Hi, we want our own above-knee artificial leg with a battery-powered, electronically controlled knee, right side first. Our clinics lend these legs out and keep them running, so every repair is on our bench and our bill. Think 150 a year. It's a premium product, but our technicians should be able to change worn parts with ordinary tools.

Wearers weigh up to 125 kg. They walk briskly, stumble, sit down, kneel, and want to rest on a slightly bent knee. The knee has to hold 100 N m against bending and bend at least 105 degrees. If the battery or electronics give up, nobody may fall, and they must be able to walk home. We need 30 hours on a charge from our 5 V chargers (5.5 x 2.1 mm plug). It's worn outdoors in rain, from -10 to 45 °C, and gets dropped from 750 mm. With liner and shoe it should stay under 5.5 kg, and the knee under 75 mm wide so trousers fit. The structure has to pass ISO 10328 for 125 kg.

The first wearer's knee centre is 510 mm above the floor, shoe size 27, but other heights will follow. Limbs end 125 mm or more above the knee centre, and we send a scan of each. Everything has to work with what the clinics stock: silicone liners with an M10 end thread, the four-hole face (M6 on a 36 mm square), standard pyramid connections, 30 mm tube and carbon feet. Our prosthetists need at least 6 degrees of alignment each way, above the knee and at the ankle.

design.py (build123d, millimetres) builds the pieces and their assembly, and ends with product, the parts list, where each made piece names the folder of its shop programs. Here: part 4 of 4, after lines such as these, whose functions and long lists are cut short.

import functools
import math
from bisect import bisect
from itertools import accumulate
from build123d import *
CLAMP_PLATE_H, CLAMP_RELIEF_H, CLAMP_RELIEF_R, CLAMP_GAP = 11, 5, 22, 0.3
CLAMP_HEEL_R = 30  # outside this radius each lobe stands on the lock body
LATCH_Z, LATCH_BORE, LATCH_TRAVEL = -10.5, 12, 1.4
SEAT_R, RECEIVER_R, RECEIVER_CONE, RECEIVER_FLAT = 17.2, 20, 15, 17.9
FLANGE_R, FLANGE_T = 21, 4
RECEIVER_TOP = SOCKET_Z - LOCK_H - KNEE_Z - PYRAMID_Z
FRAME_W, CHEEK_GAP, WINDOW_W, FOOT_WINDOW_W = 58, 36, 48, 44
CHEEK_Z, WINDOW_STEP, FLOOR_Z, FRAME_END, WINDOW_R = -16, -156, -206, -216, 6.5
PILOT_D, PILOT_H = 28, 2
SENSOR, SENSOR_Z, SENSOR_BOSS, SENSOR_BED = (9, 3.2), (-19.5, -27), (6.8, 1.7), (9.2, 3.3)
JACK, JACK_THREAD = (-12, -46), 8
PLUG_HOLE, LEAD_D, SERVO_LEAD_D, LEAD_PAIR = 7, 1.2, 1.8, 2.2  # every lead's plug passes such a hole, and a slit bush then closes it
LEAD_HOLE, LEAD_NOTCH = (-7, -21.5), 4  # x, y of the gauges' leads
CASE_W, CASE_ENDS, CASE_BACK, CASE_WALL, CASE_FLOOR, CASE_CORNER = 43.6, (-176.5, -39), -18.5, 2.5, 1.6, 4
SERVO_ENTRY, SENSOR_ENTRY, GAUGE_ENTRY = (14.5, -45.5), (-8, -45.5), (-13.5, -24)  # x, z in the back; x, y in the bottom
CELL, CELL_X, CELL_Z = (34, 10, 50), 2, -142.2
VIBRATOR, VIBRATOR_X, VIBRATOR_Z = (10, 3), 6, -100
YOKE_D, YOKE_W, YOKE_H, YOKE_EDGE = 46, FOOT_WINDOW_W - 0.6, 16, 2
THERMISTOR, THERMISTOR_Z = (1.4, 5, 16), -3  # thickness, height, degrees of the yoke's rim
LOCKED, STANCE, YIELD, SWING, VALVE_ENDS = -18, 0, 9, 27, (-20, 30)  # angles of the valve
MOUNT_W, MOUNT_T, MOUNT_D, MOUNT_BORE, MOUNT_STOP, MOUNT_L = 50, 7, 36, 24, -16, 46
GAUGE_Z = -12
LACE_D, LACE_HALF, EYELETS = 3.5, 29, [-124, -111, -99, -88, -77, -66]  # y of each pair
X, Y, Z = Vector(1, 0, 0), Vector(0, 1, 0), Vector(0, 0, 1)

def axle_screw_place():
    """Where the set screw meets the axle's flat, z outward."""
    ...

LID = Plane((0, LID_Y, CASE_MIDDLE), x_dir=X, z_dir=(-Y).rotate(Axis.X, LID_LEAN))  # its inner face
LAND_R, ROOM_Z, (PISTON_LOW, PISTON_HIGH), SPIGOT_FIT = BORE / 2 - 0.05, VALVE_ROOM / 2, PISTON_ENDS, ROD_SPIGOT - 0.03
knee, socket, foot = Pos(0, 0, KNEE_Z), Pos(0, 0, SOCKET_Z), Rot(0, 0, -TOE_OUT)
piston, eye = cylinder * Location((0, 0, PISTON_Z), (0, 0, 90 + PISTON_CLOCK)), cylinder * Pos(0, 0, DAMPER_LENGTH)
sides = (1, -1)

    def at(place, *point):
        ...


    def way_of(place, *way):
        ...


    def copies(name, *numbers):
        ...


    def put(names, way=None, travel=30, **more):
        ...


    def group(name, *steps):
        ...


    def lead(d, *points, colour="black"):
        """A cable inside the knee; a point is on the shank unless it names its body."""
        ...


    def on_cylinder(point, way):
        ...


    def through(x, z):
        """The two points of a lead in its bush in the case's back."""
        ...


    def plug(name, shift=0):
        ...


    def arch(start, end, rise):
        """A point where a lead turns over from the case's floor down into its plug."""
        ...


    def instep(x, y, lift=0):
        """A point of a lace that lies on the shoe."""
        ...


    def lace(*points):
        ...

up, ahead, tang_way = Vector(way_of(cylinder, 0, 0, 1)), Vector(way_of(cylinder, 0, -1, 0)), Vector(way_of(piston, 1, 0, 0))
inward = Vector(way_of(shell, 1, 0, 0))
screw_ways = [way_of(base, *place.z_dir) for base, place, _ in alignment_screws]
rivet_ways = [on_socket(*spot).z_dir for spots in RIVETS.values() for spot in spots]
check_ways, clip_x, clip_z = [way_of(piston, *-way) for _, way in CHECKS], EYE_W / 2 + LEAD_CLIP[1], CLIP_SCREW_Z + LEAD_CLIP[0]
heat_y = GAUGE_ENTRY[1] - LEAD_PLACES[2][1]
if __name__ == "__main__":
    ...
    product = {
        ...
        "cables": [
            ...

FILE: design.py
            lead(LEAD_D, ((-WINDOW_W / 2, 0, SENSOR_Z[1]), (1, 0, 0)), ((-20, 0, SENSOR_Z[1] - 4.5), (0, 0, -1)), ((-18.5, -2.5, -39.5), (0.6, -0.5, -0.6)), ((-8.5, -9.5, -42.5), (0.4, -0.7, -0.6)), *through(SENSOR_ENTRY[0] + LEAD_PAIR / 2, SENSOR_ENTRY[1]),
                 ((-7.2, -30, -51), (-0.1, -0.6, -0.8)), ((-11, -33.8, -63.5), (-0.6, 0, -0.8)), plug("angle")),
            lead(LEAD_D, ((13 - FRAME_W / 2, *JACK), (1, 0, 0)), ((-11, -13.1, -45.7), (0.75, -0.65, 0.05)), *through(SENSOR_ENTRY[0] - LEAD_PAIR / 2, SENSOR_ENTRY[1]),
                 *arch(through(SENSOR_ENTRY[0] - LEAD_PAIR / 2, SENSOR_ENTRY[1])[1], plug("charge"), 5)),
            *(lead(0.9, ((7 + k, -25, CELL_Z + CELL[2] / 2), (0, 0, 1)), ((5.6 + k, -29, -113.2), (-0.35, -0.9, 0.2)), ((2.6 + k, -32.2, -110.3), (-0.6, 0, 0.8)), plug("cell", k), colour=colour)
              for k, colour in ((-1, "red"), (0, "black"), (1, "white"))),
            *(lead(0.6, ((VIBRATOR_X + k, -21.6, VIBRATOR_Z - VIBRATOR[0] / 2), (0, 0, -1)), ((7.5 + k, -21, -111), (0.2, 0, -1)), ((7.9 + k, -23.5, -113.5), (0, -1, 0)), ((7.9 + k, -25.9, -111), (0, 0, 1)),
                   plug("vibrator", k), colour=colour) for k, colour in ((-0.5, "red"), (0.5, "black"))),
            *(lead(LEAD_D, *start, *(((LEAD_HOLE[0] + way * shift, LEAD_HOLE[1], z), (0, 0, 1)) for shift, z in ((0.7, FRAME_END - MOUNT_T), (LEAD_PAIR / 2, FRAME_END), (LEAD_PAIR / 2, FLOOR_Z + 1))),
                   ((-9 + way * LEAD_PAIR / 2, -23.2, -188), (-0.25, -0.1, 1)), *(((GAUGE_ENTRY[0] + way * LEAD_PAIR / 2, GAUGE_ENTRY[1], CASE_ENDS[0] + z), (0, 0, 1)) for z in (-1, CASE_WALL)),
                   *(((-16.9 + 0.8 * way, GAUGE_ENTRY[1], z), (0, 0, 1)) for z in (-166, -122)), ((-15 + 0.8 * way, -28, -114.5), (0.45, -0.75, 0.5)), ((-11 + way, -33, -110 - way), (0.8, 0, 0.6)), plug("load", way))
              for way, start in ((1, [((-1, -MOUNT_D / 2 - 1, FRAME_END + GAUGE_Z - 2), (-1, -0.2, 0))]),
                                 (-1, [((-1, MOUNT_D / 2 + 1, FRAME_END + GAUGE_Z - 3), (-1, 0, -0.1)), ((-19, 0, FRAME_END + GAUGE_Z - 6), (0, -1, 0)), ((-10.5, -17, FRAME_END + GAUGE_Z - 4), (0.7, -0.6, 0.3))]))),
            lead(LEAD_D, on_cylinder((-3.3, -YOKE_D / 2 - 0.5, THERMISTOR_Z), (-1, 0, 0)), ((-12, -21.8, -189), (-0.45, -0.65, 0.6)), *(((GAUGE_ENTRY[0], heat_y, CASE_ENDS[0] + z), (0, 0, 1)) for z in (-1, CASE_WALL)),
                 *(((-16.9, heat_y, z), (0, 0, 1)) for z in (-166, -128)), ((-17.6, -31, -110), (0, -0.2, 1)), ((-15.5, -33.6, -85), (0.2, 0, 1)), plug("heat")),
            lace(*(instep(LACE_HALF * k / 2, EYELETS[0]) for k in range(-2, 3))),
            *(lace(*(instep(way * LACE_HALF * k / 2, (low + high) / 2 + (high - low) * k / 4, (way > 0) * (2 - abs(k)) * LACE_D / 2) for k in range(-2, 3))) for low, high in zip(EYELETS, EYELETS[1:]) for way in sides),
            *(lace(instep(0, -64, 7), instep(way * 13, -58, 12), instep(way * 24, -70, 15), instep(way * 14, -78, 12), instep(way * 2, -68, 11), instep(way * 6, -88, 9), instep(way * 12, -108, 7)) for way in sides),
        ],
        "order": [
            group("valve", put("Valve shaft-1"), put("Valve rotor-1", -up, 25), put("Locked rotor screw-1", tang_way, 12)),
            group("store piston", put("Store piston-1"), put("Store seal-1", up, 8)),
            group("balance rod", put("Balance rod-1"), put("@store piston", -up, 90)),
            group("piston", put("Piston rod-1"), *(put(f"Check valve-{k + 1}", way, 12) for k, way in enumerate(check_ways)), put("Relief valve-1", -up, 16), put("Piston seal-1", up, 20),
                  put("Shaft seal-1", -up, 32), put("@valve", -up, 115), put("@balance rod", -up, 15)),
            group("cap", put("Cylinder cap-1"), put("Cap seal-1", -up, 8), put("Rod seal-1", up, 8)),
            group("gland ring", put("Gland ring-1"), put("Rod wiper-1", up, 6)),
            group("gland nut", put("Gland nut-1"), put("Rod wiper-2", -up, 6)),
            group("cylinder", put("Cylinder-1"), put("Rod bush-1", up, 110), put("Trunnion bush-1", X, 12), put("Trunnion bush-2", -X, 12), put("Rod seal-2", -up, 15), put("@gland nut", -up, 12), put("Damper thermistor-1", ahead, 8)),
            group("coupling", put("Valve coupling-1"), put("Arm pin-1", -up, 14), put("Return spring-1", up, 10)),
            group("servo", put(["Valve servo case-1", "Valve servo output-1"]), put("@coupling", -up, 8), put("Locked coupling screw-1", -tang_way, 6)),
            group("rod eye", put("Rod eye-1"), put("Eye bush-1", X, 15), put("@servo", -ahead, 25), put(copies("Locked servo screw", 1, 2), X, 12), put("Centring pin-1", -up, 25)),
            # The servo's lead is threaded through the hood before its contacts are pushed into their plug
            group("hood", put("Servo hood-1"), put("Hood grommet-1", X, 6)),
            # Upside down, the damper is emptied of air and filled with 32 ml of ISO VG 15 oil through a tube screwed into the store's piston, with the valve open.
            # The bleed screw then shuts it with 0.5 N m, against the tubular key. It is topped up the same way. The rod eye goes onto spigot and spring seat with a sealant that stays soft.
            group("damper", put("@cylinder"), put("@piston", up, 155), put("@cap", up, 80), put("@gland ring", up, 72), put("Circlip-1", up, 70), put("Bleed screw-1", -up, 85), put("Store spring-1", -up, 78), put("Store circlip-1", -up, 8),
                  put("Extension spring-1", up, 170), put("Spring seat-1", up, 25), put("@rod eye", up, 20), put(copies("Rod key", 1, 2), X, 20), put("Locked tang screw-1", tang_way, 16),
                  put("Hood gasket-1", -ahead, 12), put("@hood", -ahead, 12), put(copies("Locked hood screw", 1, 2), -ahead, 16), put("Lead clip-1", X, 8), put("Locked clip screw-1", X, 8)),
            group("head", put("Knee head-1"), put("Pyramid dowel-1", Z, 10), put("Pyramid-1", Z, 12), put("Locked pyramid screw-1", -Z, 55), put("@damper", -ahead, 40), put("Damper pin-1", X, 40)),
            group("lower mount", put("Lower mount-1"), put("Strain gauge-1", -Y, 12), put("Strain gauge-2", Y, 12)),
            group("panel", put("Front panel-1"), put(copies("Panel insert", 1, 2), X, 12), put(copies("Panel insert", 3, 4), -X, 12)),
            group("case", put("Board case-1"), put(copies("Case insert", 1, 2), X, 12), put(copies("Case insert", 3, 4), -X, 12), put("Lid gasket-1", LID.z_dir, 8), put("Vibrator-1", -Y, 20), put("Battery-1", -Y, 20),
                  put("Control board-1", -Y, 20), put(copies("Board screw", 1, 2, 3, 4), -Y, 20)),
            group("lid", put("Case lid-1"), put("Vent membrane-1", -LID.z_dir, 5)),
            group("lock", put("Lock body-1"), put("Latch spring-1", -X, 50), put("Latch-1", -X, 40), put("Latch key-1", Z, 25)),
            group("receiver", put("Clamp plate-1"), put("Receiver-1", Z, 30)),
            group("liner", put("Liner-1"), put("Liner pin-1", -Z, 15)),
            group("socket", put("Socket-1"), put("Upper strap-1", -Z, 145), put("Middle strap-1", -Z, 95), put("Lower strap-1", -Z, 70), *(put(f"Strap rivet-{k + 1}", way, 15) for k, way in enumerate(rivet_ways)),
                  put("Socket plate-1", Z, 300), put("@lock", -Z, 20), put("@receiver", -Z, 20), put(copies("Locked socket screw", 1, 2, 3, 4), -Z, 60),
                  put("@liner", Z, 320, aside={"Latch-1": [LATCH_TRAVEL, 0, 0]}), put("Button guide-1", -X, 30), put("Release button-1", -X, 12)),
            group("foot", put("Foot block-1"), put("Pyramid dowel-2", Z, 10), put("Pyramid-2", Z, 12), put("Locked pyramid screw-2", -Z, 35), put("Foot keel-1", -Z, 20), put(copies("Foot washer", 1, 2), -Z, 10), put(copies("Locked keel screw", 1, 2), -Z, 25),
                  put("Heel blade-1", -Z, 20), put(copies("Locked heel screw", 1, 2), -Z, 25), put(copies("Foot washer", 3, 4), Z, 12), put(copies("Heel nut", 1, 2), Z, 12)),
            put("Frame-1"), put("Bumper-1", -Y, 25), put(copies("Stop collar", 1, 2), -Y, 25), put("Stop pin-1", X, 60),
            # The balance rod is dipped into the floor's hole from behind, and head and damper are swung upright
            put("@head", turn={"at": at(knee, 0, PILOT_D / 2 + 2, FLOOR_Z), "axis": [-1, 0, 0], "angle": 15}, path=[[0, 12, 33], [0, 60, 0]]),
            put(["Knee bearing inner ring-1", "Knee bearing outer ring-1"], X, 15), put(["Knee bearing inner ring-2", "Knee bearing outer ring-2"], -X, 15),
            put("Axle-1", -X, 60), put("Axle cap-1", X, 10), put("Locked axle screw-1", X, 15), put("Locked axle key screw-1", axle_screw_place().z_dir, 50), put("Trunnion pin-1", X, 18), put("Trunnion pin-2", -X, 18),
            put(["Encoder magnet-1", "Hall angle encoder-1"], -X, 10), put("Locked sensor screw-1", -X, 10), put("Charging socket-1", -X, 18), put("@lower mount", -Z, 15), put(copies("Locked mount screw", 1, 2, 3, 4), -Z, 55),
            # Each lead's plug is led through its hole, its bush is pressed in behind it, and it is plugged in from the front, while the lid is off
            put("Floor grommet-1", Z, 12), put("@case", -Y, 35), put(copies("Case screw", 1, 2), X, 15), put(copies("Case screw", 3, 4), -X, 15),
            put(["Servo grommet-1", "Twin grommet-1"], Y, 4), put("Triple grommet-1", -Z, 4), put("@lid", LID.z_dir, 15), put(copies("Lid screw", 1, 2, 3), LID.z_dir, 12),
            put("@panel", -Y, 35), put(copies("Panel screw", 1, 2), X, 15), put(copies("Panel screw", 3, 4), -X, 15),
            put("Medial cover-1", X, 12), put("Lateral cover-1", -X, 12), put(copies("Cover screw", 1, 2), X, 12), put(copies("Cover screw", 3, 4), -X, 12), put("Charging cap-1", -X, 8),
            put("Pylon-1", -Z, 35), put("Locked clamp screw-1", -Y, 25), put("Ankle adapter-1", -Z, 35), put("Locked clamp screw-2", way_of(foot, 1, 0, 0), 30),
            put("@foot", -Z, 25), *(put(f"Locked ankle screw-{k + 1}", screw_ways[k + 4], 15) for k in (0, 1, 2, 3)),
            put("@socket", Z, 25), *(put(f"Locked alignment screw-{k + 1}", screw_ways[k], 15) for k in (0, 1, 2, 3)),
            group("medial shell", put("Medial shin shell-1"), put(copies("Shell insert", 1, 2, 3), -inward, 12)),
            put("@medial shell", inward, 60), put("Lateral shin shell-1", -inward, 60), put(copies("Shell screw", 1, 2, 3), -inward, 55),
            # Foot cover, sock and shoe are stretched and pulled on, the shoe as one
            put("Foot cover-1", in_place="opened"), put("Sock-1", in_place="opened"), put(["Shoe midsole-1", "Shoe outsole-1"], -Z, 60), put("Shoe upper-1", in_place="opened"),
        ],
        "show": [{"move": {"knee": bend, "valve": throttle, "alignment.tilt": 0, "alignment.lean": 0}, "seconds": seconds}
                 for bend, throttle, seconds in [(12, STANCE, 0.5), (0, STANCE, 0.4), (8, SWING, 0.15), (65, SWING, 0.55), (15, YIELD, 0.45), (0, STANCE, 0.35),
                                                 (20, STANCE, 0.45), (20, LOCKED, 0.3), (20, STANCE, 0.15), (115, YIELD, 1.5), (0, STANCE, 1.3)]],
        # Heels and flange share the socket screws' load, so their heights are held closely
        "tolerances": {name: {"general": "ISO 2768-mK", "datums": [at(Rot(0, 0, 45), r, 0, top)], "features": [{"at": at(Rot(0, 0, 45), RECEIVER_R, 0, top - FLANGE_T), "place": band}]}
                       for name, r, top, band in (("Clamp plate", CLAMP_HEEL_R + 1, CLAMP_GAP, 0.03), ("Receiver", RECEIVER_R, RECEIVER_TOP, 0.05))},
        "stands": False,
        "mounted": ["Socket-1"],  # by the wearer's limb
        "carries": [{"on": ["Pyramid-2"], "newtons": 1230, "way": [0, 0, 1]}],
        "spec": {"grams": 4300, "volts": 3.7, "watts": 0.2, "run_hours": 30, "use": "worn, held, outdoor", "drop_mm": 750, "celsius": [-10, 45],
                 "loads": [{"joint": "knee", "newton_metres": 100}, {"in": "Cylinder-1", "bar": 160}],
                 "flows": [{"of": "oil", "bar": 160, "in": at(piston, 10, 0, PISTON_LOW - 8), "out": at(piston, 10, 0, PISTON_HIGH + 1.2), "open": {"valve": SWING}, "shut": {"valve": LOCKED}}]},
    }
